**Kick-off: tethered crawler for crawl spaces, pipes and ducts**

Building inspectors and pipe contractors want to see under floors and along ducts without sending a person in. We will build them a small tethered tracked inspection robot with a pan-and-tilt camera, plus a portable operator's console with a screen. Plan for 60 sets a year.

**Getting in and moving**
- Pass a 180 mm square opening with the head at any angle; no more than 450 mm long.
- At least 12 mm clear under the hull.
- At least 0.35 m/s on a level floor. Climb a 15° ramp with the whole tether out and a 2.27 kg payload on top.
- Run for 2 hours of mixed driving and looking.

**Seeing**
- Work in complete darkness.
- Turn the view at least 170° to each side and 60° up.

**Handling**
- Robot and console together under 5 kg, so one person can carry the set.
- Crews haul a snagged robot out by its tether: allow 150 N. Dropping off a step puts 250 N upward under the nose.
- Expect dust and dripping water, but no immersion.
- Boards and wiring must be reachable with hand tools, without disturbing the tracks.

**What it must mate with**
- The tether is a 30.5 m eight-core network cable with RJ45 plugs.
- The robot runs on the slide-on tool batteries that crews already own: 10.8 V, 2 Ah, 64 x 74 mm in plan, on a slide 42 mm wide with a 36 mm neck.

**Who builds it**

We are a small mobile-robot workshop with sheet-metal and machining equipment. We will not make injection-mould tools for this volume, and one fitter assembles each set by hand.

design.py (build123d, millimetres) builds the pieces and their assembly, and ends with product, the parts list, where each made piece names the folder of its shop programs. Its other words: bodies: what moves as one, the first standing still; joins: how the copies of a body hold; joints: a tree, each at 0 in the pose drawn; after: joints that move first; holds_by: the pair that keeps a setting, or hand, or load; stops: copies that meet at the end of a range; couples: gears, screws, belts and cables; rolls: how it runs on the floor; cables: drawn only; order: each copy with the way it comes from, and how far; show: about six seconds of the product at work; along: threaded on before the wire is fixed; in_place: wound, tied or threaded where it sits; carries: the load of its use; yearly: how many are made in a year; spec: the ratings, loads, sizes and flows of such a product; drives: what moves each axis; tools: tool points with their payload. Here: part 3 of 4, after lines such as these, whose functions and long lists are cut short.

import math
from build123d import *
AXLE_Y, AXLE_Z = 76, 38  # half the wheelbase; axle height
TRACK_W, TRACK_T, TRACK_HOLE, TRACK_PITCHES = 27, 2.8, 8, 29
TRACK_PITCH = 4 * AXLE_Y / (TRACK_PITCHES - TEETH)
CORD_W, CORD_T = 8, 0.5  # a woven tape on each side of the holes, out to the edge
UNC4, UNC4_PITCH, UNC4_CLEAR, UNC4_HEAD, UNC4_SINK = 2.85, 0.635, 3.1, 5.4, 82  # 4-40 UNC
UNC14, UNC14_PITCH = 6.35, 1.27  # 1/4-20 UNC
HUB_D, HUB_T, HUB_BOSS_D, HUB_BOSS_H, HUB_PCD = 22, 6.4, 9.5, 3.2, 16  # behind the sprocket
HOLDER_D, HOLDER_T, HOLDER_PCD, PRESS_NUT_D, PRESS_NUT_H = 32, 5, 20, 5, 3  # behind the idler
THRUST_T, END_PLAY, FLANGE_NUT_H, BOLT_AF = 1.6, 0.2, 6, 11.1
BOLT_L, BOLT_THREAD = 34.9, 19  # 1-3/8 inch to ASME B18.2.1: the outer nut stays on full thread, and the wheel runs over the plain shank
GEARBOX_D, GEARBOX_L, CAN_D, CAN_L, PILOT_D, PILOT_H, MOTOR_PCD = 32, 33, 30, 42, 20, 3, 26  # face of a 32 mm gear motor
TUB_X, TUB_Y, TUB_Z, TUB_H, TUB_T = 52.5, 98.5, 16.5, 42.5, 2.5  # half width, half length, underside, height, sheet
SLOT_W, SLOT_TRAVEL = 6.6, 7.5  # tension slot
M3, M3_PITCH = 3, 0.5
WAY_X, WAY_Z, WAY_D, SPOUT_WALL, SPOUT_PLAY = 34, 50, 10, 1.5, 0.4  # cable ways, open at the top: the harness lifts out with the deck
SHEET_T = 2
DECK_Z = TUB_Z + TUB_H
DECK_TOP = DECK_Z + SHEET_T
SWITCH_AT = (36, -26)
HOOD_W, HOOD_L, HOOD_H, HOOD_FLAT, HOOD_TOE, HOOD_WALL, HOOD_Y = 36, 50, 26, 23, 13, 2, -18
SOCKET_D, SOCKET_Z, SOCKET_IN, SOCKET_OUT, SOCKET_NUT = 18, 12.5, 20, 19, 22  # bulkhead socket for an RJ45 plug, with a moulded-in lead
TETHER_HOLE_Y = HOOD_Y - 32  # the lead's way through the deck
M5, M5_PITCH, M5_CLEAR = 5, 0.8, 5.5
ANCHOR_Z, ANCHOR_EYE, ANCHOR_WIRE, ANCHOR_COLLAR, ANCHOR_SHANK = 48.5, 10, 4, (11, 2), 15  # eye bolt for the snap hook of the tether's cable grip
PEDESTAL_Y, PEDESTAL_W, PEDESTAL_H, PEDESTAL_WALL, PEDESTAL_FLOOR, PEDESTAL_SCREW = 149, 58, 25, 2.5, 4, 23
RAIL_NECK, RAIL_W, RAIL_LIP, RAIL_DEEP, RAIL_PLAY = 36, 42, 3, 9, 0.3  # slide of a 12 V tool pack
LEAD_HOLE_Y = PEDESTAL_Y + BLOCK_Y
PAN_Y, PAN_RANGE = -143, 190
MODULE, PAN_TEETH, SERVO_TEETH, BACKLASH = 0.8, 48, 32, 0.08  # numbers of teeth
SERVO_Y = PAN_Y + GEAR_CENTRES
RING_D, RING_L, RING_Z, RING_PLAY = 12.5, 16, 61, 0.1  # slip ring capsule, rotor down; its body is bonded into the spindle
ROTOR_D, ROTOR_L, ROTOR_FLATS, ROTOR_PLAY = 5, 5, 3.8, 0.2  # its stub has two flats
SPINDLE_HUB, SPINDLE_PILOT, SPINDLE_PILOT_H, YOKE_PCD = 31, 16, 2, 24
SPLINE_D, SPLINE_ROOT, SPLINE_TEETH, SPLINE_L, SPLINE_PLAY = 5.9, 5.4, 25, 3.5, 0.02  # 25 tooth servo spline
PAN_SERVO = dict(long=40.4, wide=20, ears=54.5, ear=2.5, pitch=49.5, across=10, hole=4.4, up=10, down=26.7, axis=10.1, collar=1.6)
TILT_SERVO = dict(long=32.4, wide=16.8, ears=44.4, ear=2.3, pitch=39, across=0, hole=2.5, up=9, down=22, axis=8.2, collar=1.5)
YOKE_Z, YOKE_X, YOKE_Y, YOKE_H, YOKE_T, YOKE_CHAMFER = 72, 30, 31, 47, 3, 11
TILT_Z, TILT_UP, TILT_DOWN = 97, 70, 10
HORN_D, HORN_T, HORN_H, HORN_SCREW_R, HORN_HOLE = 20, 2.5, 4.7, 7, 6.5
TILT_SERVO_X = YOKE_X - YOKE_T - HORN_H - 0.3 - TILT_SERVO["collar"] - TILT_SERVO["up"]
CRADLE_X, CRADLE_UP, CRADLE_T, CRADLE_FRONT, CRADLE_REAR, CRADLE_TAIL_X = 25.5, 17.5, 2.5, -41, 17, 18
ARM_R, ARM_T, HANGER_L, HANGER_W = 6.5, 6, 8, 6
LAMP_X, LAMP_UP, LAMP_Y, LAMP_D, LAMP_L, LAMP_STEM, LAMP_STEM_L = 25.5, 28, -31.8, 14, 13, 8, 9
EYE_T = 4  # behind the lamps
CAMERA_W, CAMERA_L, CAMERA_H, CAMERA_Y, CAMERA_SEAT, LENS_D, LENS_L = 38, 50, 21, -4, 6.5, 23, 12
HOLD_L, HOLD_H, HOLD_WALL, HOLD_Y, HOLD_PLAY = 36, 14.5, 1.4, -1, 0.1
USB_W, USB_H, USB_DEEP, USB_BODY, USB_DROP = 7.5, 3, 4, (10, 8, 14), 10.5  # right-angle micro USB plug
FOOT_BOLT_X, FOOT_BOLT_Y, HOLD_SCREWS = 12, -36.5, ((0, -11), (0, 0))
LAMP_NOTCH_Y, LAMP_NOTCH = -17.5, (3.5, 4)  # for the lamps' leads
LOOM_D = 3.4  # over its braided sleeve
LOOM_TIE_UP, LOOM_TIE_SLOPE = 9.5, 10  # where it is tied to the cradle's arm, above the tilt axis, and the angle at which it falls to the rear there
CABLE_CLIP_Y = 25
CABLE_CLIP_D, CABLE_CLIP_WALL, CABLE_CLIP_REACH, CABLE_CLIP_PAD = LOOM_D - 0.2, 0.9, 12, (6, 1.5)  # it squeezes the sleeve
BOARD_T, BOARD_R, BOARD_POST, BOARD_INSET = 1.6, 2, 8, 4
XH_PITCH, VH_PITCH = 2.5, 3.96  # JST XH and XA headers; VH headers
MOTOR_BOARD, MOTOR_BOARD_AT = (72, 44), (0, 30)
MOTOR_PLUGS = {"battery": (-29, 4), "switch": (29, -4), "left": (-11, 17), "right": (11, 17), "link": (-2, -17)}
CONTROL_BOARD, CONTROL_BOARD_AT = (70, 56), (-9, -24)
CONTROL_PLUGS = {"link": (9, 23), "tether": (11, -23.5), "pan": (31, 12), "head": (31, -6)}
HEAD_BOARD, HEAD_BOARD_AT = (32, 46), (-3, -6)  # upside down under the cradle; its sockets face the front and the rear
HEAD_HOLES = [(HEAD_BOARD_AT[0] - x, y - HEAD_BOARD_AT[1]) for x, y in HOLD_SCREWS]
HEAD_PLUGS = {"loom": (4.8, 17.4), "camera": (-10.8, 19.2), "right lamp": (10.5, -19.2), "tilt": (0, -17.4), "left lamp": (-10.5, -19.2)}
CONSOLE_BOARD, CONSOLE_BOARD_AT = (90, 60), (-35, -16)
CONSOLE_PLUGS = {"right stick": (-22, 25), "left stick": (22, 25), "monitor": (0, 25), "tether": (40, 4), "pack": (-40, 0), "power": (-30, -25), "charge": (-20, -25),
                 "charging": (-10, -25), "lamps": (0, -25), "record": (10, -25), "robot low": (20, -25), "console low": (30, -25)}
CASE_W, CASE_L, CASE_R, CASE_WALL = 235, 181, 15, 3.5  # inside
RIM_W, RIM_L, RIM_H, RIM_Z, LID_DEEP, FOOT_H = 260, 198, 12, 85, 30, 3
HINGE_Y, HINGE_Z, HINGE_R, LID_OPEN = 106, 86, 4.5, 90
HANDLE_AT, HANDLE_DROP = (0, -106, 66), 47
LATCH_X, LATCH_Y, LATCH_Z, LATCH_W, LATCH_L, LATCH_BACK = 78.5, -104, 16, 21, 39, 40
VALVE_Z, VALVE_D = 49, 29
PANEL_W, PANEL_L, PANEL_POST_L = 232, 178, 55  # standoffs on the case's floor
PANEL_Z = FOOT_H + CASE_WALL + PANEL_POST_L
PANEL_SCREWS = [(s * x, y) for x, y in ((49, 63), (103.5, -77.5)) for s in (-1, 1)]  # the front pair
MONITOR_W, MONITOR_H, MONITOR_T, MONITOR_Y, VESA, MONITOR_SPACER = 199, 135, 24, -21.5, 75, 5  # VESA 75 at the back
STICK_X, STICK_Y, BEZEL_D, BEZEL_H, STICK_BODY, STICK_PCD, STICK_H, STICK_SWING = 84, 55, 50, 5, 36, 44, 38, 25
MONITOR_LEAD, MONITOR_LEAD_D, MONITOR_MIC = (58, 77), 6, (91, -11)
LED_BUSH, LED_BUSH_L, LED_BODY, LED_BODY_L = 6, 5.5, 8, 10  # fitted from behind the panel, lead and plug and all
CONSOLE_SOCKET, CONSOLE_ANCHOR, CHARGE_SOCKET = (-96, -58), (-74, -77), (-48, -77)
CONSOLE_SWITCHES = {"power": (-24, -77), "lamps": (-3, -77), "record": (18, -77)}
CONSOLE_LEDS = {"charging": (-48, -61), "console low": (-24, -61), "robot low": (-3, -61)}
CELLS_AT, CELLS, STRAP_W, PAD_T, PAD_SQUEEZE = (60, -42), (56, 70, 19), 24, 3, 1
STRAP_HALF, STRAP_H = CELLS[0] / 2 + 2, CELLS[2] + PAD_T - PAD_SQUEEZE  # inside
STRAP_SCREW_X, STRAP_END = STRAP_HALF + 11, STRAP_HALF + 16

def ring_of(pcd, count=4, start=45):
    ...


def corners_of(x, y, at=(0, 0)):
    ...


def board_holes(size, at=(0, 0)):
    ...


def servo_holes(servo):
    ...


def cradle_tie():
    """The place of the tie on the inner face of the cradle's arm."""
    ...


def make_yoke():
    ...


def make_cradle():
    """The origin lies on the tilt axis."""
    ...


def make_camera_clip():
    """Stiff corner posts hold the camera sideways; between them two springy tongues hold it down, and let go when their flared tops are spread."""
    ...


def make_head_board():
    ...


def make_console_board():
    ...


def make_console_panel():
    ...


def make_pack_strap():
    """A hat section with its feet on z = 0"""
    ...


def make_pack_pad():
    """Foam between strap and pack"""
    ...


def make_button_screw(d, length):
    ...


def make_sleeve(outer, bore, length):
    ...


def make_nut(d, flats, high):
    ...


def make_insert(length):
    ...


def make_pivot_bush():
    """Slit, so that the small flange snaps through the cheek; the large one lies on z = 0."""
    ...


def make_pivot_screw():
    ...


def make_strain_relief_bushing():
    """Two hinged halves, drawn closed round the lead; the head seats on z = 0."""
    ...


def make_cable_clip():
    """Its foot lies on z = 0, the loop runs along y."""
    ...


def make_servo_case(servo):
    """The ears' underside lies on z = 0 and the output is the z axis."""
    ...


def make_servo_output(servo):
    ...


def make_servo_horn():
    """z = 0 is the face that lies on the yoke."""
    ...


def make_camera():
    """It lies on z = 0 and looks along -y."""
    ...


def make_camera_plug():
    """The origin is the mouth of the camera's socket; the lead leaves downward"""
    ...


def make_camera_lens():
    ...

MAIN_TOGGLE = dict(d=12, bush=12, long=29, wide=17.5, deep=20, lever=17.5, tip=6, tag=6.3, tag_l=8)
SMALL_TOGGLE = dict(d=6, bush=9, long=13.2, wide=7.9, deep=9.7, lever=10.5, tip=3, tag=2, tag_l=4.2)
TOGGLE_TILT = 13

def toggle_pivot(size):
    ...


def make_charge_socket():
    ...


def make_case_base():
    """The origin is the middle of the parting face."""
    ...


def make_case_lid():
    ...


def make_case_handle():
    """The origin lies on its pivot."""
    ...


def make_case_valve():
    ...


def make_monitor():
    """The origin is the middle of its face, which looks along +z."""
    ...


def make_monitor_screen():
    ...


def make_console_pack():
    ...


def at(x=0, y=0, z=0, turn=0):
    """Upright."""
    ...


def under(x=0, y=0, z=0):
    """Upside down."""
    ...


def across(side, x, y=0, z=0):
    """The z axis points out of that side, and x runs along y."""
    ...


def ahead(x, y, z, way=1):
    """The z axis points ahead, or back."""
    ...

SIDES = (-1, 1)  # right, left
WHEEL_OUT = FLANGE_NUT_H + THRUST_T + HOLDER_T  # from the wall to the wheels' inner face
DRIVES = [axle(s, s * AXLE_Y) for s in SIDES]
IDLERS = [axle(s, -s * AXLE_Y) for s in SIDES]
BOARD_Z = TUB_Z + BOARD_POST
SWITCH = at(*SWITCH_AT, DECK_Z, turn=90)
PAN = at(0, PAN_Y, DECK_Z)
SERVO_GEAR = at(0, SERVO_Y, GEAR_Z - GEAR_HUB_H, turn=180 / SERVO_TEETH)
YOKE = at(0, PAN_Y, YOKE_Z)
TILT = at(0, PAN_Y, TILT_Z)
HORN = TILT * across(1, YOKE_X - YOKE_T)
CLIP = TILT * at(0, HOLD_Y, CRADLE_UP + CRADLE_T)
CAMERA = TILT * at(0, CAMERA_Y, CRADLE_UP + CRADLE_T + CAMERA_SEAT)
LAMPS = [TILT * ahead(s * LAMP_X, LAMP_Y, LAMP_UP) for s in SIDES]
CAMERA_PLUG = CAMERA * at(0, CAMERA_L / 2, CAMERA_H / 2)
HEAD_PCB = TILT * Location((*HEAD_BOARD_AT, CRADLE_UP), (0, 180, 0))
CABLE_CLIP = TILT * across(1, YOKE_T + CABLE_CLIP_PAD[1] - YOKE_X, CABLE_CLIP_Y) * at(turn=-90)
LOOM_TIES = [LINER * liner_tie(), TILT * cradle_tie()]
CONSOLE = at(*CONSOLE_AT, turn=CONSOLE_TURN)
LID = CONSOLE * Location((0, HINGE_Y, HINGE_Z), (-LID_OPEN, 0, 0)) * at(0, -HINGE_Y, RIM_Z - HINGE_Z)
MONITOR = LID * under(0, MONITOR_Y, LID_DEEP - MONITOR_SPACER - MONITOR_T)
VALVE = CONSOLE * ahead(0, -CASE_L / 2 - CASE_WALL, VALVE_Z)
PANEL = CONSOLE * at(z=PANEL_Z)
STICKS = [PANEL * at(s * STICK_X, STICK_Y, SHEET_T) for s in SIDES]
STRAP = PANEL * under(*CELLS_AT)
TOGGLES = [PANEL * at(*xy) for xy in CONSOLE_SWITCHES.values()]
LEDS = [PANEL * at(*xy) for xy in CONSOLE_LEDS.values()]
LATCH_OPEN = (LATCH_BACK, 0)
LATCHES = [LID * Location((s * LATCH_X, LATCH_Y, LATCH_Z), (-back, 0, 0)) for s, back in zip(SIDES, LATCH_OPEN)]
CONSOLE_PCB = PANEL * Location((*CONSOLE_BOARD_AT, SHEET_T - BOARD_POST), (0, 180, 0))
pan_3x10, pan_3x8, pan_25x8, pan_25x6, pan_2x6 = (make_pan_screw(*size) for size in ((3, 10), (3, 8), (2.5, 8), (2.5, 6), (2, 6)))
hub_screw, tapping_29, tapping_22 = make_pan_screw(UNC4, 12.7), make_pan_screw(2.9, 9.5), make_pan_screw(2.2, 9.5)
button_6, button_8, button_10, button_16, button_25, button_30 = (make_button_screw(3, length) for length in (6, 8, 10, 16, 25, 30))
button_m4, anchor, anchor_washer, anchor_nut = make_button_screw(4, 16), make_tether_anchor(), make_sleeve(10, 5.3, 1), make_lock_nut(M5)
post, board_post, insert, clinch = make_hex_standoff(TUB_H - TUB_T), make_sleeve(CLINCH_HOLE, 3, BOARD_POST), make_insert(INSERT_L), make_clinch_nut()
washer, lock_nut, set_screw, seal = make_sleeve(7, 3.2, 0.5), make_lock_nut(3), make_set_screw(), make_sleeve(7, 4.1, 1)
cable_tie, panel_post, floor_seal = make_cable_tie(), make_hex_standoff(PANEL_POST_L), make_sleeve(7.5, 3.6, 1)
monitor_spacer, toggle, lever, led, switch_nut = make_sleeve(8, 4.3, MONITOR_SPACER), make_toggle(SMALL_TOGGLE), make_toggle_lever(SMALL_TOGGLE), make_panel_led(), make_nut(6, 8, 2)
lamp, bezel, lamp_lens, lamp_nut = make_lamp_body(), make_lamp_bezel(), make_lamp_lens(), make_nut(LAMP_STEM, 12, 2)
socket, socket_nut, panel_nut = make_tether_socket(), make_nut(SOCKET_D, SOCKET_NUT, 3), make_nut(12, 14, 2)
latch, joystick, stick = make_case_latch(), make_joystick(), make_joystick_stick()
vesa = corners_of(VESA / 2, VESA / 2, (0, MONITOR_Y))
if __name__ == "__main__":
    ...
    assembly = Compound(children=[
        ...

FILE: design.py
        YOKE * make_yoke(),  # Yoke-1
        *[YOKE * at(x, y, YOKE_T) * button_8 for x, y in ring_of(YOKE_PCD)],  # Yoke screw
        TILT * across(1, TILT_SERVO_X) * make_servo_case(TILT_SERVO),  # Tilt servo-1
        TILT * across(1, TILT_SERVO_X) * make_servo_output(TILT_SERVO),  # Tilt servo output-1
        *[TILT * across(-1, -TILT_SERVO_X, y) * tapping_22 for y, _ in servo_holes(TILT_SERVO)],  # Tilt servo screw
        HORN * make_servo_horn(),  # Servo horn-1
        HORN * make_button_screw(3, 6),  # Horn screw-1
        TILT * make_cradle(),  # Cradle-1
        *[HORN * at(x, y, YOKE_T) * pan_2x6 for x, y in ring_of(2 * HORN_SCREW_R, start=0)],  # Cheek screw
        TILT * across(1, YOKE_T - YOKE_X) * make_pivot_bush(),  # Pivot bush-1
        TILT * across(-1, CRADLE_X) * make_pivot_screw(),  # Pivot screw-1
        TILT * across(-1, CRADLE_X) * make_insert(ARM_T),  # Pivot insert-1
        CABLE_CLIP * make_cable_clip(),  # Cable clip-1
        CABLE_CLIP * under(z=-YOKE_T - CABLE_CLIP_PAD[1]) * pan_25x8,  # Clip screw-1
        CABLE_CLIP * at(z=1.2) * make_nut(2.5, 5, 2),  # Clip nut-1
        *[TILT * under(s * FOOT_BOLT_X, FOOT_BOLT_Y, CRADLE_UP) * pan_3x10 for s in SIDES],  # Foot screw
        *[TILT * at(s * FOOT_BOLT_X, FOOT_BOLT_Y, CRADLE_UP + CRADLE_T + HOLD_WALL) * lock_nut for s in SIDES],  # Lock nut
        *[place * lamp for place in LAMPS],  # LED lamp
        *[place * bezel for place in LAMPS],  # Lamp bezel
        *[place * lamp_lens for place in LAMPS],  # Lamp lens
        *[place * under(z=-EYE_T) * at(turn=30) * lamp_nut for place in LAMPS],  # Lamp nut
        CLIP * make_camera_clip(),  # Camera clip-1
        *[CLIP * under(x, y - HOLD_Y) * insert for x, y in HOLD_SCREWS],  # Insert
        HEAD_PCB * make_head_board(),  # Head board-1
        *[HEAD_PCB * at(u, v, BOARD_T) * button_8 for u, v in HEAD_HOLES],  # Camera clip screw
        CAMERA * make_camera(),  # Camera-1
        CAMERA * ahead(0, 2.5 - CAMERA_L / 2 - LENS_L, CAMERA_H / 2) * make_camera_lens(),  # Camera lens-1
        CAMERA_PLUG * make_camera_plug(),  # Camera plug-1
        CONSOLE * at(z=RIM_Z) * make_case_base(),  # Case base-1
        LID * make_case_lid(),  # Case lid-1
        CONSOLE * at(*HANDLE_AT) * make_case_handle(),  # Case handle-1
        *[place * latch for place in LATCHES],  # Case latch
        VALVE * make_case_valve(),  # Case valve-1
        VALVE * make_sleeve(VALVE_D + 7, VALVE_D, 1.5),  # Valve ring-1
        MONITOR * make_monitor(),  # Monitor-1
        MONITOR * make_monitor_screen(),  # Monitor screen-1
        *[LID * under(x, y, LID_DEEP) * monitor_spacer for x, y in vesa],  # Monitor spacer
        *[LID * at(x, y, LID_DEEP + CASE_WALL) * seal for x, y in vesa],  # Monitor seal
        *[LID * at(x, y, LID_DEEP + CASE_WALL + 1) * button_m4 for x, y in vesa],  # Monitor screw
        PANEL * make_console_panel(),  # Console panel-1
        *[PANEL * at(x, y, -PANEL_POST_L) * panel_post for x, y in PANEL_SCREWS],  # Panel standoff
        *[CONSOLE * under(x, y, FOOT_H) * floor_seal for x, y in PANEL_SCREWS],  # Floor seal
        *[CONSOLE * under(x, y, FOOT_H - 1) * button_10 for x, y in PANEL_SCREWS],  # Case screw
        *[PANEL * at(x, y, SHEET_T) * button_8 for x, y in PANEL_SCREWS],  # Panel screw
        *[place * joystick for place in STICKS],  # Joystick
        *[place * stick for place in STICKS],  # Joystick lever
        *[place * under(x, y, -SHEET_T) * pan_25x6 for place in STICKS for x, y in ring_of(STICK_PCD)],  # Joystick screw
        PANEL * at(*MONITOR_LEAD, SHEET_T) * make_strain_relief_bushing(),  # Strain relief bushing-1
        PANEL * at(*CONSOLE_SOCKET, SHEET_T) * socket,  # Tether socket-2
        PANEL * under(*CONSOLE_SOCKET) * socket_nut,  # Socket nut-2
        PANEL * at(*CHARGE_SOCKET, SHEET_T) * make_charge_socket(),  # Charge socket-1
        PANEL * under(*CHARGE_SOCKET) * panel_nut,  # Panel nut-2
        *[place * toggle for place in TOGGLES],  # Console switch
        *[place * Location((0, 0, toggle_pivot(SMALL_TOGGLE)), (0, -TOGGLE_TILT, 0)) * lever for place in TOGGLES],  # Console switch lever
        *[place * at(z=SHEET_T) * switch_nut for place in TOGGLES],  # Switch nut
        *[place * led for place in LEDS],  # Panel LED
        *[place * at(z=SHEET_T) * switch_nut for place in LEDS],  # Switch nut
        *[PANEL * under(x, y, SHEET_T) * board_post for x, y in board_holes(CONSOLE_BOARD, CONSOLE_BOARD_AT)],  # Board standoff
        CONSOLE_PCB * make_console_board(),  # Console board-1
        *[CONSOLE_PCB * at(x, y, BOARD_T) * pan_3x8 for x, y in board_holes(CONSOLE_BOARD)],  # Board screw
        STRAP * make_console_pack(),  # Console pack-1
        STRAP * at(z=STRAP_H - PAD_T) * make_pack_pad(),  # Pack pad-1

        STRAP * make_pack_strap(),  # Pack strap-1
        *[STRAP * at(s * STRAP_SCREW_X, 0, SHEET_T) * clinch for s in SIDES],  # Clinch nut
        *[STRAP * under(s * STRAP_SCREW_X, 0, -SHEET_T) * button_6 for s in SIDES],  # Strap screw
    ])


# ======== The product
def copies(name, *numbers):
    return [f"{name}-{n}" for n in numbers]


def several(name, count, first=1):
    return copies(name, *range(first, first + count))


def spot(place, x=0, y=0, z=0):
    return list((place * Pos(x, y, z)).position)


def way(place, x=0, y=0, z=0):
    return list((place * Pos(x, y, z)).position - place.position)


def thread(d, pitch, start, end, male=False, xy=(0, 0)):
    return {"male": male, "d": d, "pitch": pitch, "from": [*xy, start], "to": [*xy, end]}


def made(name, material, finish, **more):
    return {name: {"folder": name.lower().replace(" ", "_"), "material": material, "finish": finish, **more}}


def standard(size, finish, *names):
    return {name: {"bought": size, "finish": finish} for name in names}


def unit(sold_as, material, finish, grams, *threads, **more):
    return {"bought": sold_as, "material": material, "finish": finish, "grams": grams, **({"threads": list(threads)} if threads else {}), **more}


def cable(d, colour, *corners):
    """Straight runs between (body, point) corners, with bends of three diameters' radius and a little more. Round a corner on no body it hangs free."""
    points = [Vector(*p) for _, p in corners]
    ways = [(b - a).normalized() for a, b in zip(points, points[1:])]
    through = [(corners[0][0], points[0], ways[0])]
    for (body, _), p, before, after in zip(corners[1:], points[1:], ways, ways[1:]):
        back = 3.2 * d * math.tan(math.radians(before.get_angle(after)) / 2)
        if (p - before * back - through[-1][1]).dot(before) > 0.5:
            through.append((body, p - before * back, before))
        if back > 0.25:
            through.append((body, p + after * back, after))
    if (points[-1] - through[-1][1]).dot(ways[-1]) > 0.5:
        through.append((corners[-1][0], points[-1], ways[-1]))
    return {"d": d, "finish": f"{colour} plastic", "through": [[body, list(p), list(v)] for body, p, v in through if body]}


def bundle(d, cores, *corners):
    """Cores side by side along one way; cores are (colour, offset across the first run)."""
    points = [Vector(*p) for _, p in corners]
    ways = [(b - a).normalized() for a, b in zip(points, points[1:])]
    laid = []
    for colour, aside in cores:
        aside, run = Vector(*aside), []
        for (body, _), p, before, after in zip(corners, points, ways[:1] + ways, ways + ways[-1:]):
            shift = aside.dot(after) / (1 + before.dot(after))
            run.append((body, list(p + aside - before * shift)))
            aside -= (before + after) * shift
        laid.append(cable(d, colour, *run))
    return laid


def on(body, *points, place=Location()):
    return [(body, spot(place, *p)) for p in points]


PLUG_H, CORE, FINE_CORE = 5, 1.1, 0.9  # depth of a plug over its board; cores of 24 and 28 AWG
BOW_Y, BOW_Z, BOW_R, BOW_STEPS = -12.5, -4.5, 15.5, 8  # the half circle in the loom's free bow, from the tilt axis
DECK_LIFT = 100  # each of the deck's five leads is long enough for it to be held so far over the tub
SERVO_CORES = ((-1, "black"), (0, "red"), (1, "white"))
LOOM_CORES = [("black", (u, v, 0)) for u, v in [(0, 0), *ring_of(2.32 * FINE_CORE, 7)]]  # the slip ring's own, numbered


def plug(name, high, aside=(0, 0)):
    """From that height straight into a plug of the robot's boards."""
    (x, y), (u, v) = (MOTOR_BOARD_AT, MOTOR_PLUGS[name[6:]]) if name.startswith("motor ") else (CONTROL_BOARD_AT, CONTROL_PLUGS[name])
    return on("chassis", *[(x + u + aside[0], y + v + aside[1], z) for z in (high, BOARD_Z + BOARD_T + PLUG_H)])


def console_lead(d, colour, name, low, *points, aside=(0, 0), lid=()):
    """Down from a part of the console, along under the panel and up into its plug."""
    u, v = CONSOLE_PLUGS[name]
    x, y = CONSOLE_BOARD_AT[0] - u - aside[0], CONSOLE_BOARD_AT[1] + v + aside[1]
    high = 0 if name in ("pack", *CONSOLE_LEDS) else PLUG_H
    start = on("lid", *lid, place=CONSOLE) + on("chassis", *points, (*points[-1][:2], low), place=CONSOLE)
    return start + on("chassis", (x, y, low), (x, y, PANEL_Z + SHEET_T - BOARD_POST - BOARD_T - high), place=CONSOLE), d, colour


def head_plug(name, out):
    """So far in front of a socket of the head board, and its mouth; about the tilt axis."""
    u, v = HEAD_PLUGS[name]
    way_out = math.copysign(1, v)
    return [(HEAD_BOARD_AT[0] - u, HEAD_BOARD_AT[1] + way_out * (HEAD_BOARD[1] / 2 + y), CRADLE_UP - BOARD_T - 2.5) for y in (out, 0)]


def from_nose(name, x, z, loop):
    """Through the front spout, and in a service loop to a plug of the control board."""
    end = plug(name, z)
    return on("chassis", (WAY_X, -66, z), (x, -52, z), (x, loop, z), (end[0][1][0], loop, z)) + end


def lower_loom():
    """From the slip ring's rotor down the liner, through its tie and the front spout to the control board. None of it moves."""
    z, high = spot(LOOM_TIES[0])[2], WAY_Z + 1.5
    return bundle(FINE_CORE, LOOM_CORES, *on("chassis", (0, PAN_Y, RING_Z - ROTOR_L), (0, PAN_Y, z), (WAY_X, PAN_Y, z), (WAY_X, -121, z), (WAY_X, -109, high)),
                  *from_nose("head", 11, high, 14))


def upper_loom():
    """From the slip ring's body over the yoke's floor to the clip, in a sleeved bow to the tie on the cradle, and from there at rest to the head board.
    The bow is 100 mm of loom inside the yoke, from the middle of the clip to that of the tie; its corners only give its shape with the head level.
    It curls further as the head tilts up, to a radius of 12 (3.6 diameters), and its two legs pass side by side, 5 mm apart."""
    (x, y, z), mouth = head_plug("loom", 5.5)
    clip_x, _, clip_z = spot(TILT.inverse() * CABLE_CLIP, CABLE_CLIP_REACH, 0, CABLE_CLIP_D / 2 + CABLE_CLIP_WALL)
    tie_x, top, floor = spot(cradle_tie())[0], RING_Z + RING_L - TILT_Z, YOKE_Z + YOKE_T + LOOM_D / 2 - TILT_Z
    reach, steps = BOW_R / math.cos(math.pi / 2 / BOW_STEPS), [(k + 0.5) / BOW_STEPS for k in range(BOW_STEPS)]
    arc = [(clip_x + (tie_x - clip_x) * t / steps[-1], BOW_Y - reach * math.sin(math.pi * t), BOW_Z - reach * math.cos(math.pi * t)) for t in steps]
    fall = math.tan(math.radians(LOOM_TIE_SLOPE))
    crest, sleeve_end, tail = [(tie_x, along, LOOM_TIE_UP - fall * along) for along in ((LOOM_TIE_UP - BOW_Z - BOW_R) / fall, ARM_R, 15)]
    bow = [*on("pan", (clip_x, CABLE_CLIP_Y + 2.5, clip_z), (clip_x, 20, clip_z), (clip_x, -ARM_R, BOW_Z - BOW_R), *arc[:3], place=TILT),
           *on(None, *arc[3:-1], place=TILT), *on("tilt", arc[-1], crest, sleeve_end, place=TILT)]
    fixed = on("pan", (0, 0, top), (0, 0, top + 4), (-13, 0, top + 4), (-20, 8, floor), (clip_x, 22, floor), (clip_x, 32, floor), (clip_x, 32, clip_z), place=TILT)
    return [*bundle(FINE_CORE, LOOM_CORES, *fixed, *bow[1:-1], *on("tilt", tail, (tie_x, y, z - 1), (x, y, z), mouth, place=TILT)), cable(LOOM_D, "black", *bow)]


def pan_lead():
    z = WAY_Z - 2.6
    return bundle(CORE, [(colour, (0, CORE * k, 0)) for k, colour in SERVO_CORES],
                  *on("chassis", (PAN_SERVO["axis"], SERVO_Y, 28), (20, SERVO_Y, 28), (20, SERVO_Y, z), (WAY_X, SERVO_Y, z)), *from_nose("pan", 11, z, 10))


def tilt_lead():
    (x, y, z), mouth = head_plug("tilt", 6)
    side, rear = TILT_SERVO_X - TILT_SERVO["down"] - 4.5, TILT_SERVO["axis"]
    return bundle(CORE, [("black", (0, 0, CORE * k)) for k, _ in SERVO_CORES],
                  *on("tilt", (side + 8, rear, 0), (side + 8, rear + 4, 0), (side, rear + 4, 0), (side, y, 0), (x, y, z), mouth, place=TILT))


def lamp_lead(side):
    (x, y, z), mouth = head_plug("left lamp" if side > 0 else "right lamp", 5)
    notch = side * (CRADLE_X - LAMP_NOTCH[0] / 2)
    return bundle(FINE_CORE, [("red", (FINE_CORE / 2, 0, 0)), ("black", (-FINE_CORE / 2, 0, 0))],
                  *on("tilt", (side * LAMP_X, LAMP_Y + LAMP_STEM_L, LAMP_UP), (notch, LAMP_NOTCH_Y, LAMP_UP), (notch, LAMP_NOTCH_Y, z), (notch, y, z), (x, y, z), mouth, place=TILT))


def camera_lead():
    """Plug, lead and socket all tilt together."""
    (x, y, z), mouth = head_plug("camera", 8)
    foot = spot(CAMERA_PLUG)[2] - USB_DROP - TILT_Z
    return bundle(FINE_CORE, [(colour, (FINE_CORE * (k - 1.5), 0, 0)) for k, colour in enumerate(("red", "black", "blue", "yellow"))],
                  *on("tilt", (0, y, foot), (0, y, foot - 3), (x, y, z), mouth, place=TILT))


def battery_lead(k, d, colour):
    """Inside pedestal, tail cover and tub all the way to the fuse, the three cores one above the other; a service loop lies along the right wall."""
    z, wall, far = WAY_Z + 2 - 2.2 * k, 6.5 - TUB_X, -15
    end = plug("motor battery", z, (0, -VH_PITCH * k))
    return cable(d, colour, *on("chassis", (2.2 * k, LEAD_HOLE_Y, DECK_TOP + PEDESTAL_H - RAIL_DEEP), (2.2 * k, LEAD_HOLE_Y, z), (-15, 124, z), (-WAY_X, 105, z),
                                (-WAY_X, 51, z), (wall, 41, z), (wall, far, z), (end[0][1][0], far, z)), *end)


def motor_lead(side, pole):
    x, y, high = -side * (GEARBOX_L + CAN_L + TUB_T + 3 - TUB_X), side * AXLE_Y + 10 * pole, 55.5 + side * pole
    between = [(x, 56, high)] if side > 0 else [(x, -58, high), (24, -46, high), (24, 20, high)]
    return cable(1.6, "red" if pole > 0 else "black", *on("chassis", (x, y, AXLE_Z + 1), (x, y, high), *between),
                 *plug("motor left" if side > 0 else "motor right", high, (XH_PITCH / 2 * pole, 0)))


def switch_lead(k):
    """With a loop, so that the deck can be lifted and the plug reached."""
    x, y, z = SWITCH_AT[0], SWITCH_AT[1] - k * MAIN_TOGGLE["long"] / 3, DECK_Z - MAIN_TOGGLE["deep"] - 5
    side, far, back = x + 8 + 2.5 * k, 42 + 2.5 * k, 16 - 2.5 * k
    end = plug("motor switch", 46, (0, VH_PITCH * (0.5 - k)))
    return cable(2, "red", *on("chassis", (x + 1, y, z), (side, y, z), (side, -6, z), (side, 6, 46), (side, far, 46), (back, far, 46), (back, end[0][1][1], 46)), *end)


def link_lead(k):
    """The link's seven cores run from pin to like pin. Its headers face each other, so the cores cross, one above the other."""
    d, colour = {-3: (1.6, "red"), -2: (1.6, "black")}.get(k, (CORE, "grey"))
    high = 42 - 1.8 * k
    return cable(d, colour, *plug("motor link", high, (XH_PITCH * k, 0))[::-1], *plug("link", high, (-XH_PITCH * k, 0)))


def tether_lead():
    """From the socket down through the deck, and in a service loop to its plug."""
    y, z, high = TETHER_HOLE_Y, DECK_TOP + SOCKET_Z, 46
    end = plug("tether", high)
    return cable(3.2, "blue", *on("chassis", (0, HOOD_Y - SOCKET_IN, z), (0, y, z), (0, y, high), (-28, y, high), (-28, -10, high), (end[0][1][0], -10, high)), *end)


SUPPLY = 10.8  # volts of the tool pack
GEARMOTOR = "planetary gear motor 32 mm, 12 V, 51:1, 135 rpm, 0.55 N m, 1.2 A, with suppression capacitors"
PAN_UNIT = "five-turn hobby servo, standard case, 60 g, 6 V, 2 N m"
TILT_UNIT = "hobby servo mini 31 g, metal gears, 6 V, 0.47 N m"
RING_UNIT = "capsule slip ring 12.5 x 16, 8 circuits of 2 A, gold contacts, rated for video, with 400 mm leads of 28 AWG"
PACK_UNIT = "slide-on lithium-ion tool battery 10.8 V 2 Ah with protection circuit and thermistor"
CAMERA_UNIT = "action camera 1080p, 120 degrees, 5 to 17 V 3 W, with memory card and right-angle power and video lead"
LAMP_UNIT = "bolt-in LED lamp 14 mm, 12 V 1.5 W, M8 stem"
CASE_UNIT = "watertight hard case, inside 235 x 181 x 109, with hinged lid, latches, handle and pressure valve"
MONITOR_UNIT = "7 inch colour monitor 12 V 5 W, composite input, VESA 75"
STICK_UNIT = "two-axis potentiometer joystick, self-centring by its own springs, 50 mm bezel"
MAIN_UNIT, SMALL_UNIT = "single-pole toggle switch, M12 bush, 10 A 24 V DC", "single-pole miniature toggle switch, M6 bush, 3 A 24 V DC"
ANODISED, NYLON, BLACK, ZINC, STAINLESS = "black anodised", "#2b2b2d plastic", "blackened steel", "zinc steel", "stainless steel"
SHEET, BAR = "aluminium 5052-H32", "aluminium 6061-T6"
PAN_SEAT, TILT_SEAT = (s["up"] + s["collar"] + 0.2 + SPLINE_L for s in (PAN_SERVO, TILT_SERVO))
UP, DOWN, AHEAD, BEHIND, LEFT, RIGHT = [0, 0, 1], [0, 0, -1], [0, -1, 0], [0, 1, 0], [1, 0, 0], [-1, 0, 0]
WHEELS = [("right", 1, RIGHT, LEFT), ("left", 2, LEFT, RIGHT)]  # name, copy, outward, inward
LID_FACE, LID_BACK = way(LID, z=-1), way(LID, z=1)
LID_COPIES = ["Case lid-1", "Monitor-1", "Monitor screen-1", *several("Monitor spacer", 4), *several("Monitor seal", 4), *several("Monitor screw", 4)]
CASE_COPIES = ["Case base-1", "Case lid-1", "Case handle-1", *several("Case latch", 2), "Case valve-1", "Valve ring-1"]


def put(names, side=None, travel=20):
    return {"put": [names] if isinstance(names, str) else names, **({"from": side, "travel": travel} if side else {})}


def motor_steps(_, n, out, inward):
    four = 4 * n - 3
    return [put([f"Drive gearbox-{n}", f"Drive motor-{n}", f"Drive shaft-{n}"]) | {"path": [[inward[0] * 20.5, 0, 0], [0, 0, 50]]},
            put(several("Motor screw", 4, four), out)]


def idler_steps(name, n, out, inward):
    four = 4 * n - 3
    return [{"group": f"{name} idler", "steps": [
                put(f"Bushing holder-{n}"), put(several("Press nut", 4, four), inward), put(f"Idler wheel-{n}", out), put(f"Idler bushing-{n}", out),
                put(several("Idler screw", 4, four), out), put(f"Thrust washer-{2 * n - 1}", out), put(f"Axle bolt-{n}", out, 45),
                put(f"Thrust washer-{2 * n}", inward, 30), put(f"Flange nut-{2 * n - 1}", inward, 30)]},
            put(f"@{name} idler", out, 30)]


def sprocket_steps(name, n, out, inward):
    """The hub is set off the gearbox with a gauge, in line with the idler, before its screw is tightened."""
    return [{"group": f"{name} sprocket", "steps": [put(f"Drive hub-{n}"), put(f"Drive sprocket-{n}", out), put(several("Sprocket screw", 4, 4 * n - 3), out)]},
            put(f"@{name} sprocket", out, 25), put(f"Set screw-{n}", way(DRIVES[n - 1], x=1), 12)]


def track_steps(name, n, *_):
    """The rubber is moulded round the cords."""
    return [{"group": f"{name} track", "steps": [put(several("Track cord", 2, 2 * n - 1)), put(f"Track-{n}", UP)]}, {"put": [f"@{name} track"], "in_place": "wound"}]


def toggle_steps(name, n, nut, place, size):
    """Straight along the bush, then along the leaning lever."""
    lean, clear = Vector(way(place * Rot(0, -TOGGLE_TILT, 0), z=2 * size["lever"])), size["bush"] + 0.5
    return [put([f"{name}-{n}", f"{name} lever-{n}"]) | {"path": [[0, 0, -clear], list(-lean)]}, put(nut) | {"path": [[0, 0, clear - SHEET_T], list(lean)]}]


CONSOLE_STEPS = [
    put(CASE_COPIES, UP),
    {"group": "screen", "steps": [put(["Monitor-1", "Monitor screen-1"])]},
    put(several("Monitor spacer", 4), LID_FACE, 40), put("@screen", LID_FACE, 40), put(several("Monitor seal", 4), LID_BACK), put(several("Monitor screw", 4), LID_BACK),
    {"group": "strap", "steps": [put("Pack strap-1"), put(several("Clinch nut", 2, 7), DOWN), put("Pack pad-1", UP, 30)]},
    {"group": "panel", "steps": [
        put("Console panel-1"), put(several("Board standoff", 4, 9), UP),
        put(["Joystick-1", "Joystick lever-1"], UP, 35), put(["Joystick-2", "Joystick lever-2"], UP, 35), put(several("Joystick screw", 8), DOWN, 35),
        put("Tether socket-2", UP, 25), put("Socket nut-2", DOWN, 25), put("Charge socket-1", UP, 25), put("Panel nut-2", DOWN, 25),
        *[step for n, place in enumerate(TOGGLES, 1) for step in toggle_steps("Console switch", n, f"Switch nut-{n}", place, SMALL_TOGGLE)],
        put(several("Panel LED", 3), DOWN), put(several("Switch nut", 3, 4), UP), put("Tether anchor-2", UP), put("Anchor washer-2", DOWN), put("Anchor nut-2", DOWN),
        put("Console board-1", DOWN), put(several("Board screw", 4, 9), DOWN), put("Console pack-1", DOWN), put("@strap", DOWN, 30), put(several("Strap screw", 2), UP)]},
    put(several("Panel standoff", 4), UP, 80), put(several("Floor seal", 4), DOWN), put(several("Case screw", 4), DOWN),
    # The monitor's plug goes through the panel's bare hole to the board; the bushing is closed round its lead afterwards
    put("@panel", UP, 60), put(several("Panel screw", 4), UP), put("Strain relief bushing-1", UP)]

product = {
    "name": "Tethered tracked inspection robot with pan-tilt camera and console",
    "yearly": 60,
    "pieces": {
        **made("Tub", SHEET, ANODISED), **made("Deck", SHEET, ANODISED),
        **made("Console panel", SHEET, ANODISED), **made("Pack strap", SHEET, "aluminium"), **made("Pack pad", "foam", "dark grey foam"),
        **made("Track", "rubber NR", "black rubber"),
        **made("Drive sprocket", "HDPE", "black plastic"), **made("Idler wheel", "HDPE", "black plastic"),  # UHMW polyethylene
        **made("Bushing holder", "acetal (POM)", "black plastic"), **made("Skid", "acetal (POM)", NYLON),
        **made("Servo mount", "acetal (POM)", "black plastic"), **made("Spindle liner", "PA12", NYLON), **made("Tail cover", "PA12", NYLON),
        **made("Drive hub", BAR, "aluminium", threads=[thread(UNC4, UNC4_PITCH, 0, HUB_T, xy=p) for p in ring_of(HUB_PCD)]),
        **made("Nose", "PA12", "#38383a plastic"), **made("Tether hood", "PA12", NYLON), **made("Pedestal", "PA12", NYLON),
        **made("Yoke", "PA12", NYLON), **made("Cradle", "PA12", NYLON), **made("Camera clip", "PA12", NYLON),
        **made("Pan base", BAR, "aluminium"), **made("Pan spindle", "aluminium 7075-T6", "aluminium"), **made("Servo gear", "brass C360", "brass"),
        **made("Motor board", "FR4", "green"), **made("Control board", "FR4", "green"), **made("Head board", "FR4", "green"), **made("Console board", "FR4", "green"),  # all with a protective coating, but for their plugs
        # Screws of motors, hubs, sprockets, idlers, gear, yoke, horn, pivot, liner and cable clip go in with medium threadlocker
        **standard("ISO7380 M3x8", BLACK, "Deck screw", "Yoke screw", "Camera clip screw"), **standard("ISO7380 M3x8", STAINLESS, "Floor screw", "Base screw", "Panel screw"),
        **standard("ISO7380 M3x6", BLACK, "Nose screw", "Horn screw", "Strap screw"), **standard("ISO7380 M3x6", STAINLESS, "Pedestal screw", "Liner screw"),
        **standard("ISO7380 M3x10", BLACK, "Tie screw"), **standard("ISO7380 M3x10", STAINLESS, "Case screw"), **standard("ISO7380 M3x25", STAINLESS, "Cover screw"),
        **standard("ISO7089 M5", STAINLESS, "Anchor washer"), **standard("ISO7040 M5", STAINLESS, "Anchor nut"), **standard("ISO10642 M3x8", STAINLESS, "Skid screw"),
        **standard("ISO7380 M3x5", STAINLESS, "Gear screw"), **standard("ISO7380 M3x16", STAINLESS, "Servo screw"),
        **standard("ISO7380 M3x30", STAINLESS, "Hood screw"), **standard("ISO7380 M4x16", STAINLESS, "Monitor screw"),
        **standard("ISO7045 M3x8", STAINLESS, "Motor screw", "Board screw"), **standard("ISO7045 M3x10", STAINLESS, "Foot screw"),
        **standard("ISO7045 M2.5x6", STAINLESS, "Joystick screw"), **standard("ISO7045 M2.5x8", STAINLESS, "Clip screw"),
        **standard("ISO7045 M2x6", STAINLESS, "Cheek screw"), **standard("ISO4026 M4x8", BLACK, "Set screw"),
        **standard("TAPPING 2.9x9.5", STAINLESS, "Block screw"), **standard("TAPPING 2.2x9.5", STAINLESS, "Tilt servo screw"),
        **standard("ISO4032 M2.5", STAINLESS, "Clip nut"), **standard("ISO10511 M3", STAINLESS, "Lock nut"),
        **standard("ISO7089 M3", STAINLESS, "Washer"), **standard("CLINCH M3", ZINC, "Clinch nut"),
        **standard("INSERT M3x4", "brass", "Insert"), **standard("INSERT M3x6", "brass", "Pivot insert"),
        **standard("STANDOFF M3x8", ZINC, "Board standoff"), **standard("BEARING 6801", "steel", "Pan bearing outer", "Pan bearing inner"),
        "Hex standoff": unit("hexagon standoff M3 x 40, female-female, 5.5 across flats, brass", "brass", "nickel", 8.16, thread(3, 0.5, 0, 8), thread(3, 0.5, 40, 32)),
        "Sprocket screw": unit("pan head machine screw 4-40 x 1/2 inch", "stainless steel 304", STAINLESS, 0.9, thread(UNC4, UNC4_PITCH, 0, -12.7, True)),
        "Idler screw": unit("flat head machine screw 4-40 x 1/2 inch", "stainless steel 304", STAINLESS, 0.7, thread(UNC4, UNC4_PITCH, -1.5, -12.7, True)),
        "Press nut": unit("knurled press-in nut 4-40, 5 x 3", "brass", "brass", 0.3, thread(UNC4, UNC4_PITCH, 0, PRESS_NUT_H)),
        "Axle bolt": unit("hexagon cap screw 1/4-20 x 1-3/8 inch, ASME B18.2.1, thread 3/4 inch long, grade 5", "steel", ZINC, 11, thread(UNC14, UNC14_PITCH, BOLT_THREAD - BOLT_L, -BOLT_L, True)),
        "Flange nut": unit("serrated flange nut 1/4-20", "steel", ZINC, 4.3, thread(UNC14, UNC14_PITCH, 0, FLANGE_NUT_H)),
        "Thrust washer": unit("plastic thrust washer 1/4 x 1/2 x 1/16 inch", "pa6", "white plastic", 0.17),
        "Idler bushing": unit("flanged sintered bush 1/4 x 3/8 x 1/2 inch", "sintered bronze", "bronze", 4),
        "Track cord": unit(f"endless woven polyester tape {CORD_W} x {CORD_T}, {TRACK_PITCHES * TRACK_PITCH:.0f} long, dipped for bonding to rubber", "polyester fabric", "black fabric", 2.1, flexible=True),
        "Panel standoff": unit("hexagon standoff M3 x 55, female-female, 5.5 across flats, aluminium", "aluminium", "aluminium", 3.6,
                               thread(3, 0.5, 0, 8), thread(3, 0.5, PANEL_POST_L, PANEL_POST_L - 8)),
        "Floor seal": unit("bonded seal M3, 7.5 x 1, steel with a nitrile lip", "steel", ZINC, 0.2),
        "Strain relief bushing": unit("strain relief bushing, hole 12 x 10.8, round cord 6", "pa6", "black plastic", 1.56),
        "Cable tie": unit("cable tie 2.5 x 100, nylon, 80 N", "pa66", "black plastic", 0.1, flexible=True),
        "Circlip": unit("shaft circlip DIN 471 12 x 1, groove 11.5 x 1.1", "spring steel", "blackened spring steel", 0.5, flexible=True),
        "Servo nut": unit("serrated flange nut M3, flange 8", "stainless steel 304", STAINLESS, 0.8, thread(M3, M3_PITCH, 0, 4)),
        "Monitor spacer": unit("round spacer M4 x 5, bore 4.3, outside 8, nylon", "pa6", "black plastic", 0.2),
        "Pivot bush": unit("slit clip bearing 4 x 5.2, flanges 7 and 5.8, for a 3 mm wall", "filled pa6 with solid lubricant", "dark grey plastic", 0.05, flexible=True),
        "Tether anchor": unit("eye bolt M5 x 15, eye 10, stainless A2, 50 kg", "stainless steel 304", STAINLESS, 8, thread(M5, M5_PITCH, -1, -ANCHOR_SHANK, True)),
        "Monitor seal": unit("bonded seal M4, 7 x 1, steel with a nitrile lip", "steel", ZINC, 0.15),
        "Pivot screw": unit("shoulder screw 4 x 6, M3, 12.9", "alloy steel 12.9", "steel", 1.7, thread(3, 0.5, -1.5, -7, True)),
        "Cable clip": unit("miniature nylon P-clip 3.2 mm, M2.5", "pa6", "black plastic", 0.1),
        "Lamp nut": unit("thin panel nut M8x0.75, hexagon 12, 2 thick, brass", "brass", "nickel", 1.3, thread(LAMP_STEM, 0.75, 0, 2)),
        "Panel nut": unit("thin panel nut M12x1, hexagon 14, 2 thick, brass", "brass", "nickel", 1, thread(12, 1, 0, 2)),
        "Switch nut": unit("thin panel nut M6x0.75, hexagon 8, 2 thick, brass", "brass", "nickel", 0.5, thread(6, 0.75, 0, 2)),
        "Socket nut": unit("thin panel nut M18x1, hexagon 22, nylon", "pa6", "black plastic", 0.6, thread(SOCKET_D, 1, 0, 3)),
        "Tether socket": unit("shielded RJ45 bulkhead socket, M18x1, with a moulded-in 300 mm lead", "pa6", "black plastic", 14, thread(SOCKET_D, 1, 0, -SOCKET_IN, True)),
        "Drive gearbox": unit(GEARMOTOR, "steel and zinc", "steel", 125, *[thread(3, 0.5, 0, -7, xy=p) for p in ring_of(MOTOR_PCD)]),
        "Drive motor": unit(GEARMOTOR, "zinc steel", ZINC, 110), "Drive shaft": unit(GEARMOTOR, "steel C45", "steel", 6),
        "Pan servo": unit(PAN_UNIT, "pa6, glass-filled", "black plastic", 58.8),
        "Pan servo output": unit(PAN_UNIT, "brass", "brass", 1.2, thread(3, 0.5, PAN_SEAT, PAN_SEAT - 5.4)),
        "Slip ring body": unit(RING_UNIT, "PC", "black plastic", 5), "Slip ring rotor": unit(RING_UNIT, "PC", "black plastic", 1),
        "Tilt servo": unit(TILT_UNIT, "pa6, glass-filled", "#3a3a3c plastic", 30),
        "Tilt servo output": unit(TILT_UNIT, "brass", "brass", 1, thread(3, 0.5, TILT_SEAT, TILT_SEAT - 5.4)),
        "Servo horn": unit("aluminium disc servo horn 20 mm, 25 teeth", "aluminium", ANODISED, 2.2, *[thread(2, 0.4, 0, -HORN_T, xy=p) for p in ring_of(2 * HORN_SCREW_R, start=0)]),
        "Camera": unit(CAMERA_UNIT, "ABS", "#343436 plastic", 48), "Camera lens": unit(CAMERA_UNIT, "glass", "#0a0a10 plastic", 1),
        "Camera plug": unit(CAMERA_UNIT, "PVC", "black plastic", 2),
        "LED lamp": unit(LAMP_UNIT, "aluminium", ANODISED, 7, thread(LAMP_STEM, 0.75, 0, -LAMP_STEM_L, True)),
        "Lamp bezel": unit(LAMP_UNIT, "aluminium", "chrome", 1.2), "Lamp lens": unit(LAMP_UNIT, "PC", "#fbf070 plastic", 0.2),
        "Battery cover": unit(PACK_UNIT, "PC-ABS", "#f5b010 plastic", 120), "Battery base": unit(PACK_UNIT, "PC-ABS", "black plastic", 125),
        "Battery latch": unit(PACK_UNIT, "acetal (POM)", "black plastic", 2, flexible=True),
        "Terminal block": unit("three-blade terminal block for a slide-on tool pack, 20 A", "PA6-GF30", "black plastic", 7),
        "Main switch": unit(MAIN_UNIT, "brass", "nickel", 21, thread(12, 1, 0.5, 12, True)), "Main switch lever": unit(MAIN_UNIT, "brass", "chrome", 5.5),
        "Console switch": unit(SMALL_UNIT, "brass", "nickel", 3.4, thread(6, 0.75, 0.5, 9, True)), "Console switch lever": unit(SMALL_UNIT, "brass", "chrome", 0.9),
        "Panel LED": unit("rear-mounting panel indicator LED 2 V 10 mA, red, M6 bush, with two leads", "brass", "chrome", 2, thread(LED_BUSH, 0.75, 0.5, LED_BUSH_L, True)),
        "Charge socket": unit("charging socket for a 5.5 x 2.5 barrel plug, M12, 24 V 5 A", "pa6, glass-filled", "black plastic", 2.6, thread(12, 1, 0, -14, True)),
        "Case base": unit(CASE_UNIT, "PP", "#29292b plastic", 680), "Case lid": unit(CASE_UNIT, "PP", "#29292b plastic", 410),
        "Case handle": unit(CASE_UNIT, "PP", "#29292b plastic", 40), "Case latch": unit(CASE_UNIT, "ABS", "#404042 plastic", 8),
        "Case valve": unit(CASE_UNIT, "ABS", "black plastic", 5), "Valve ring": unit(CASE_UNIT, "ABS", "#8c1420 plastic", 0.5),
        "Monitor": unit(MONITOR_UNIT, "ABS", "#323234 plastic", 330, *[thread(4, 0.7, -MONITOR_T, 9 - MONITOR_T, xy=p) for p in corners_of(VESA / 2, VESA / 2)]),
        "Monitor screen": unit(MONITOR_UNIT, "glass", "#08080a plastic", 90),
        "Joystick": unit(STICK_UNIT, "ABS", "black plastic", 40, *[thread(2.5, 0.45, 0, 4.5, xy=p) for p in ring_of(STICK_PCD)]),
        "Joystick lever": unit(STICK_UNIT, "ABS", "black plastic", 6),
        "Console pack": unit("lithium-ion battery pack 11.1 V 2.6 Ah with protection circuit and thermistor", "PVC", "blue plastic", 150),
    },
    "bodies": {
        "chassis": ["Tub-1"],
        **{f"{name} drive": [*(f"{piece}-{n}" for piece in ("Drive shaft", "Drive hub", "Set screw", "Drive sprocket")), *several("Sprocket screw", 4, 4 * n - 3)] for name, n, *_ in WHEELS},
        **{f"{name} idler": [*(f"{piece}-{n}" for piece in ("Idler wheel", "Bushing holder", "Idler bushing")), *several("Press nut", 4, 4 * n - 3), *several("Idler screw", 4, 4 * n - 3)] for name, n, *_ in WHEELS},
        "pan": ["Pan spindle-1", *several("Pan bearing inner", 2), "Circlip-1", "Yoke-1", *several("Yoke screw", 4), "Tilt servo output-1", "Servo horn-1", "Horn screw-1",
                *several("Cheek screw", 4), "Pivot bush-1", "Cable clip-1", "Clip screw-1", "Clip nut-1", "Slip ring body-1"],
        "pan gear": ["Pan servo output-1", "Servo gear-1", "Washer-1", "Gear screw-1"],
        "tilt": ["Cradle-1", "Tilt servo-1", "Pivot screw-1", "Pivot insert-1", "Camera clip-1", *several("Insert", 2, 11), "Head board-1", "Camera-1", "Camera lens-1", "Camera plug-1", "Cable tie-2",
                 *(f"{piece}-{n}" for piece in ("Lock nut", "Camera clip screw", "Tilt servo screw", "Foot screw", "LED lamp", "Lamp bezel", "Lamp lens", "Lamp nut") for n in (1, 2))],
        **{f"{name} axle": [f"Axle bolt-{n}", *several("Thrust washer", 2, 2 * n - 1), *several("Flange nut", 2, 2 * n - 1)] for name, n, *_ in WHEELS},
        "main switch": ["Main switch lever-1"], **{f"{name} switch": [f"Console switch lever-{n}"] for n, name in enumerate(CONSOLE_SWITCHES, 1)},
        "drive stick": ["Joystick lever-1"], "camera stick": ["Joystick lever-2"],
        "lid": LID_COPIES, **{f"latch {n}": [f"Case latch-{n}"] for n in (1, 2)},  # the case's handle swings on its own pin
    },
    "joins": [
        *[[name, "Tub-1", "press"] for name in several("Board standoff", 8)], *[[name, "Console panel-1", "press"] for name in several("Board standoff", 4, 9)],
        *[[name, "Nose-1", "press"] for name in several("Insert", 6)], *[[name, "Pedestal-1", "press"] for name in several("Insert", 4, 7)],
        *[[name, "Camera clip-1", "press"] for name in several("Insert", 2, 11)], ["Pivot insert-1", "Cradle-1", "press"],  # all inserts are knurled and melted in
        *[[name, sheet, "press"] for sheet, count, first in (("Tub-1", 4, 1), ("Deck-1", 2, 5), ("Pack strap-1", 2, 7)) for name in several("Clinch nut", count, first)],
        *[[name, f"Track-{n}", "overmould"] for n in (1, 2) for name in several("Track cord", 2, 2 * n - 1)],
        ["Slip ring body-1", "Pan spindle-1", "glue"], ["Cable tie-1", "Spindle liner-1", "tie"], ["Cable tie-2", "Cradle-1", "tie"],
        *[[name, f"Bushing holder-{n}", "press"] for n in (1, 2) for name in several("Press nut", 4, 4 * n - 3)],
        *[[f"Idler bushing-{n}", f"{seat}-{n}", "press"] for n in (1, 2) for seat in ("Idler wheel", "Bushing holder")],
        *[[name, "Pan base-1", "press"] for name in several("Pan bearing outer", 2)], *[[name, "Pan spindle-1", "press"] for name in several("Pan bearing inner", 2)],
        ["Pivot bush-1", "Yoke-1", "snap"], ["Camera-1", "Camera clip-1", "snap"], ["Battery latch-1", "Pedestal-1", "snap"], ["Strain relief bushing-1", "Console panel-1", "snap"],
        ["Pack pad-1", "Pack strap-1", "glue"], ["Console pack-1", "Console panel-1", "glue"],  # both with double-sided tape
    ],
    "joints": [
        *[{"name": f"{name} drive", "type": "hinge", "on": "chassis", "moves": f"{name} drive", "at": spot(DRIVES[n - 1]), "axis": LEFT} for name, n, *_ in WHEELS],
        *[{"name": f"{name} tension", "type": "slide", "on": "chassis", "moves": f"{name} axle", "at": spot(IDLERS[n - 1]), "axis": [0, -out[0], 0],
           "range": [-SLOT_TRAVEL, SLOT_TRAVEL], "holds_by": [f"Flange nut-{2 * n}", "Tub-1"]} for name, n, out, _ in WHEELS],
        *[{"name": f"{name} idler", "type": "hinge", "on": f"{name} axle", "moves": f"{name} idler", "at": spot(IDLERS[n - 1], z=WHEEL_OUT), "axis": LEFT} for name, n, *_ in WHEELS],
        {"name": "pan", "type": "hinge", "on": "chassis", "moves": "pan", "at": spot(PAN), "axis": UP, "range": [-PAN_RANGE, PAN_RANGE]},
        {"name": "pan gear", "type": "hinge", "on": "chassis", "moves": "pan gear", "at": spot(SERVO_GEAR), "axis": UP},
        {"name": "tilt", "type": "hinge", "on": "pan", "moves": "tilt", "at": spot(TILT), "axis": RIGHT, "range": [-TILT_DOWN, TILT_UP]},
        {"name": "main switch", "type": "hinge", "on": "chassis", "moves": "main switch", "at": spot(SWITCH, z=toggle_pivot(MAIN_TOGGLE)), "axis": way(SWITCH, y=1),
         "range": [0, 2 * TOGGLE_TILT], "holds_by": ["Main switch-1", "Main switch lever-1"]},
        *[{"name": f"{name} switch", "type": "hinge", "on": "chassis", "moves": f"{name} switch", "at": spot(TOGGLES[n - 1], z=toggle_pivot(SMALL_TOGGLE)), "axis": way(PANEL, y=1),
           "range": [0, 2 * TOGGLE_TILT], "holds_by": [f"Console switch-{n}", f"Console switch lever-{n}"]} for n, name in enumerate(CONSOLE_SWITCHES, 1)],
        *[{"name": name, "type": "ball", "on": "chassis", "moves": name, "at": spot(STICKS[n - 1]), "axis": UP,
           "range": [-STICK_SWING, STICK_SWING], "holds_by": "hand"}  # they swing in gimbals, spring back to the middle and do not turn
          for n, name in enumerate(("drive stick", "camera stick"), 1)],
        {"name": "lid", "type": "hinge", "on": "chassis", "moves": "lid", "at": spot(CONSOLE, 0, HINGE_Y, HINGE_Z), "axis": way(CONSOLE, x=1), "range": [0, LID_OPEN], "holds_by": "hand"},
        *[{"name": f"latch {n}", "type": "hinge", "on": "lid", "moves": f"latch {n}", "at": spot(LATCHES[n - 1]), "axis": way(CONSOLE, x=1), "range": [back - LATCH_BACK, 90 + back],
           "after": {"lid": LID_OPEN}, "holds_by": [f"Case latch-{n}", "Case lid-1"]} for n, back in enumerate(LATCH_OPEN, 1)],
    ],
    "stops": [{"joint": "lid", "at": angle, "between": ["Case lid-1", "Case base-1"]} for angle in (0, LID_OPEN)]
             + [{"joint": f"latch {n}", "at": 90 + back, "between": [f"Case latch-{n}", "Case base-1"]} for n, back in enumerate(LATCH_OPEN, 1)],
    "couples": [
        {"follows": "pan gear", "drive": "pan", "ratio": -PAN_TEETH / SERVO_TEETH, "between": ["Servo gear-1", "Pan spindle-1"]},
        *[{"follows": f"{name} idler", "drive": f"{name} drive", "between": [f"Idler wheel-{n}", f"Drive sprocket-{n}"], "belt": f"Track-{n}"} for name, n, *_ in WHEELS],
    ],
    "rolls": {"along": AHEAD, "wheels": [[f"{name} {wheel}", f"{piece}-{n}"] for name, n, *_ in WHEELS for wheel, piece in (("drive", "Drive sprocket"), ("idler", "Idler wheel"))]},
    "drives": [
        *[{"joint": f"{name} drive", "by": [f"Drive gearbox-{n}", f"Drive shaft-{n}"], "rated": 0.55, "peak": 0.9, "speed": 720}
          for name, n, *_ in WHEELS],  # peak at the drivers' current limit; 0.43 m/s from the 10.8 V pack
        {"joint": "pan", "by": ["Pan servo-1", "Pan servo output-1"], "rated": 0.9, "peak": 2.7, "speed": 120},
        {"joint": "tilt", "by": ["Tilt servo-1", "Tilt servo output-1"], "rated": 0.16, "peak": 0.47, "speed": 120},
    ],
    "tools": [{"on": "Deck-1", "at": [0, 40, DECK_TOP], "payload_kg": 2.27}],
    "carries": [{"on": ["Deck-1"], "newtons": 22.3}],

    # Supply rails
    #   10.8 V from the tool pack, 6.5 A at most: terminal block, battery plug, 7.5 A fuse, main switch (the hard stop), motor board;
    #   from there through a 3 A fuse and the link cable to the control board, and through a 1 A fuse and the loom to camera and lamps.
    #   6 V, 3 A, from the control board's step-down converter: both servos.   5 V, 0.1 A, from its regulator: controller and RS-485 receiver.
    #   Console, 11.1 V, 0.6 A from its own pack: 2 A fuse, power switch, monitor, and 5 V for the sticks and the controller.
    #   Its charge socket takes 17 to 24 V: blocking diode, then a 12.6 V 1 A charger on the board, which reads the pack's thermistor.
    # Loads
    #   Drive motors: one DRV8871 each on the motor board, limited to 2 A, a red and a black lead each.
    #   Pan servo: 6 V and a pulse from the controller, three cores.   Pack thermistor: a third battery lead to the controller.
    #   Head: one loom of eight fine-stranded cores, the leads of the slip ring in the pan spindle (2 A a circuit), to the head board. There plug in the tilt servo
    #   (6 V, 0.75 A, pulse), the camera (10.8 V, video, trigger) and both lamps (10.8 V through one MOSFET, by which the controller dims them to 1 W each).
    #   Console: two sticks, a lamp switch and a record switch on inputs of its controller, which lights an LED for each pack that runs low; a third shows the charge.
    #   Tether: commands and the pack's voltage on one pair (RS-485, biased to idle at both ends), video through baluns on a second, ground on a third. It is a 30.5 m network cable that plugs
    #   into the two sockets. Near each end it wears a cable grip whose snap hook goes into that end's anchor, so the plugs carry no pull.
    #   A low-stretch haul cord, tied along it but a little shorter between the grips, hooks into the same anchors and takes the haul. The tether is unplugged here
    # Plugs
    #   The slip ring's lower cores get their housing once they are through spindle and liner. All other plugs are on beforehand: those of terminal block and
    #   tether socket pass the chutes, the loom's upper one passes the yoke's floor end first, the monitor's its bare hole, and switches and LEDs are fitted from behind.
    #   In the console the power switch (2-way VH), the charge socket (2-way XA) and the pack (3-way XA) each have a plug that fits no other header.
    "cables": [
        battery_lead(-1, 2, "red"), battery_lead(0, 1.2, "white"), battery_lead(1, 2, "black"), switch_lead(0), switch_lead(1),
        *[motor_lead(side, pole) for side in SIDES for pole in SIDES],
        *[link_lead(k) for k in range(-3, 4)],
        tether_lead(),
        *pan_lead(), *lower_loom(), *upper_loom(), *tilt_lead(), *camera_lead(), *lamp_lead(-1), *lamp_lead(1),
        *[cable(d, colour, *corners) for corners, d, colour in (
            console_lead(MONITOR_LEAD_D, "black", "monitor", 14, (*MONITOR_LEAD, 112), lid=[(0, 118, 146), (0, 118, 126)]),
            console_lead(2.5, "grey", "right stick", 25, (STICK_X, STICK_Y, PANEL_Z + SHEET_T - 26)),
            console_lead(2.5, "grey", "left stick", 25, (-STICK_X, STICK_Y, PANEL_Z + SHEET_T - 26)),
            console_lead(3.2, "blue", "tether", 28, (*CONSOLE_SOCKET, PANEL_Z + SHEET_T - SOCKET_IN)),
            *[console_lead(1.6, colour, "pack", 30, (CELLS_AT[0] + 2 * k, CELLS_AT[1] + 25, PANEL_Z - CELLS[2]), aside=(0, XH_PITCH * k))
              for k, colour in ((-1, "red"), (0, "black"), (1, "white"))],
            *[lead for pole, colour in ((-1, "red"), (1, "black")) for aside in [(XH_PITCH / 2 * pole, 0)] for lead in (
                console_lead(1.6, colour, "charge", 33, (CHARGE_SOCKET[0], CHARGE_SOCKET[1] + 3 * pole, PANEL_Z - 15), aside=aside),
                *[console_lead(1.6, colour, name, 29, (x - 2.2 + 2.2 * pole, y, PANEL_Z - 13), aside=(VH_PITCH / 2 * pole, 0) if name == "power" else aside)
                  for name, (x, y) in CONSOLE_SWITCHES.items()],
                *[console_lead(CORE, colour, name, 37, (x + pole, y, PANEL_Z - LED_BODY_L), aside=(-aside[0], 0)) for name, (x, y) in CONSOLE_LEDS.items()])])],
    ],
    "order": [
        put("Tub-1"), put(several("Board standoff", 8), DOWN), put(several("Clinch nut", 2), AHEAD), put(several("Clinch nut", 2, 3), BEHIND),
        *[step for wheel in WHEELS for step in motor_steps(*wheel)],
        *[step for wheel in WHEELS for step in idler_steps(*wheel)],
        *[put(f"Flange nut-{2 * n}") | {"path": [[inward[0] * 13.5, 0, 0], [0, 0, 40]]} for _, n, _, inward in WHEELS],
        *[step for wheel in WHEELS for step in sprocket_steps(*wheel)],
        # With the tub still open: each track is rolled on over its slack idler, the idler is drawn out, and the inner nut is tightened from above while the bolt's head is held.
        # Butyl putty is then pressed into the rest of the slot from inside
        *[step for wheel in WHEELS for step in track_steps(*wheel)],
        put(several("Hex standoff", 4), UP, 45), put(several("Floor screw", 4), DOWN),
        put(["Motor board-1", "Control board-1"], UP, 45), put(several("Board screw", 8), UP, 45),
        {"group": "pan bearings", "steps": [put("Pan base-1"), put(["Pan bearing outer-1", "Pan bearing inner-1"], UP), put(["Pan bearing outer-2", "Pan bearing inner-2"], UP)]},
        {"group": "hood", "steps": [put("Tether hood-1"), put("Socket nut-1", DOWN, 30), put("Tether socket-1", BEHIND, 25)]},
        {"group": "pedestal", "steps": [put("Pedestal-1"), put(several("Insert", 4, 7), DOWN), put("Terminal block-1", UP), put(several("Block screw", 2), UP)]},
        {"group": "tail", "steps": [put("Tail cover-1"), put("Tether anchor-1", BEHIND),
                                    *[put(name) | {"path": [[0, -10, 0], [0, 0, 20]]} for name in ("Anchor washer-1", "Anchor nut-1")]]},
        {"group": "nose", "steps": [put("Nose-1"), put(several("Insert", 6), UP), put("Skid-1", DOWN), put("Skid screw-1", UP, 30)]},
        {"group": "yoke", "steps": [put("Yoke-1"), put("Pivot bush-1", LEFT, 8)]},
        {"group": "clip", "steps": [put("Camera clip-1"), put(several("Insert", 2, 11), DOWN)]},
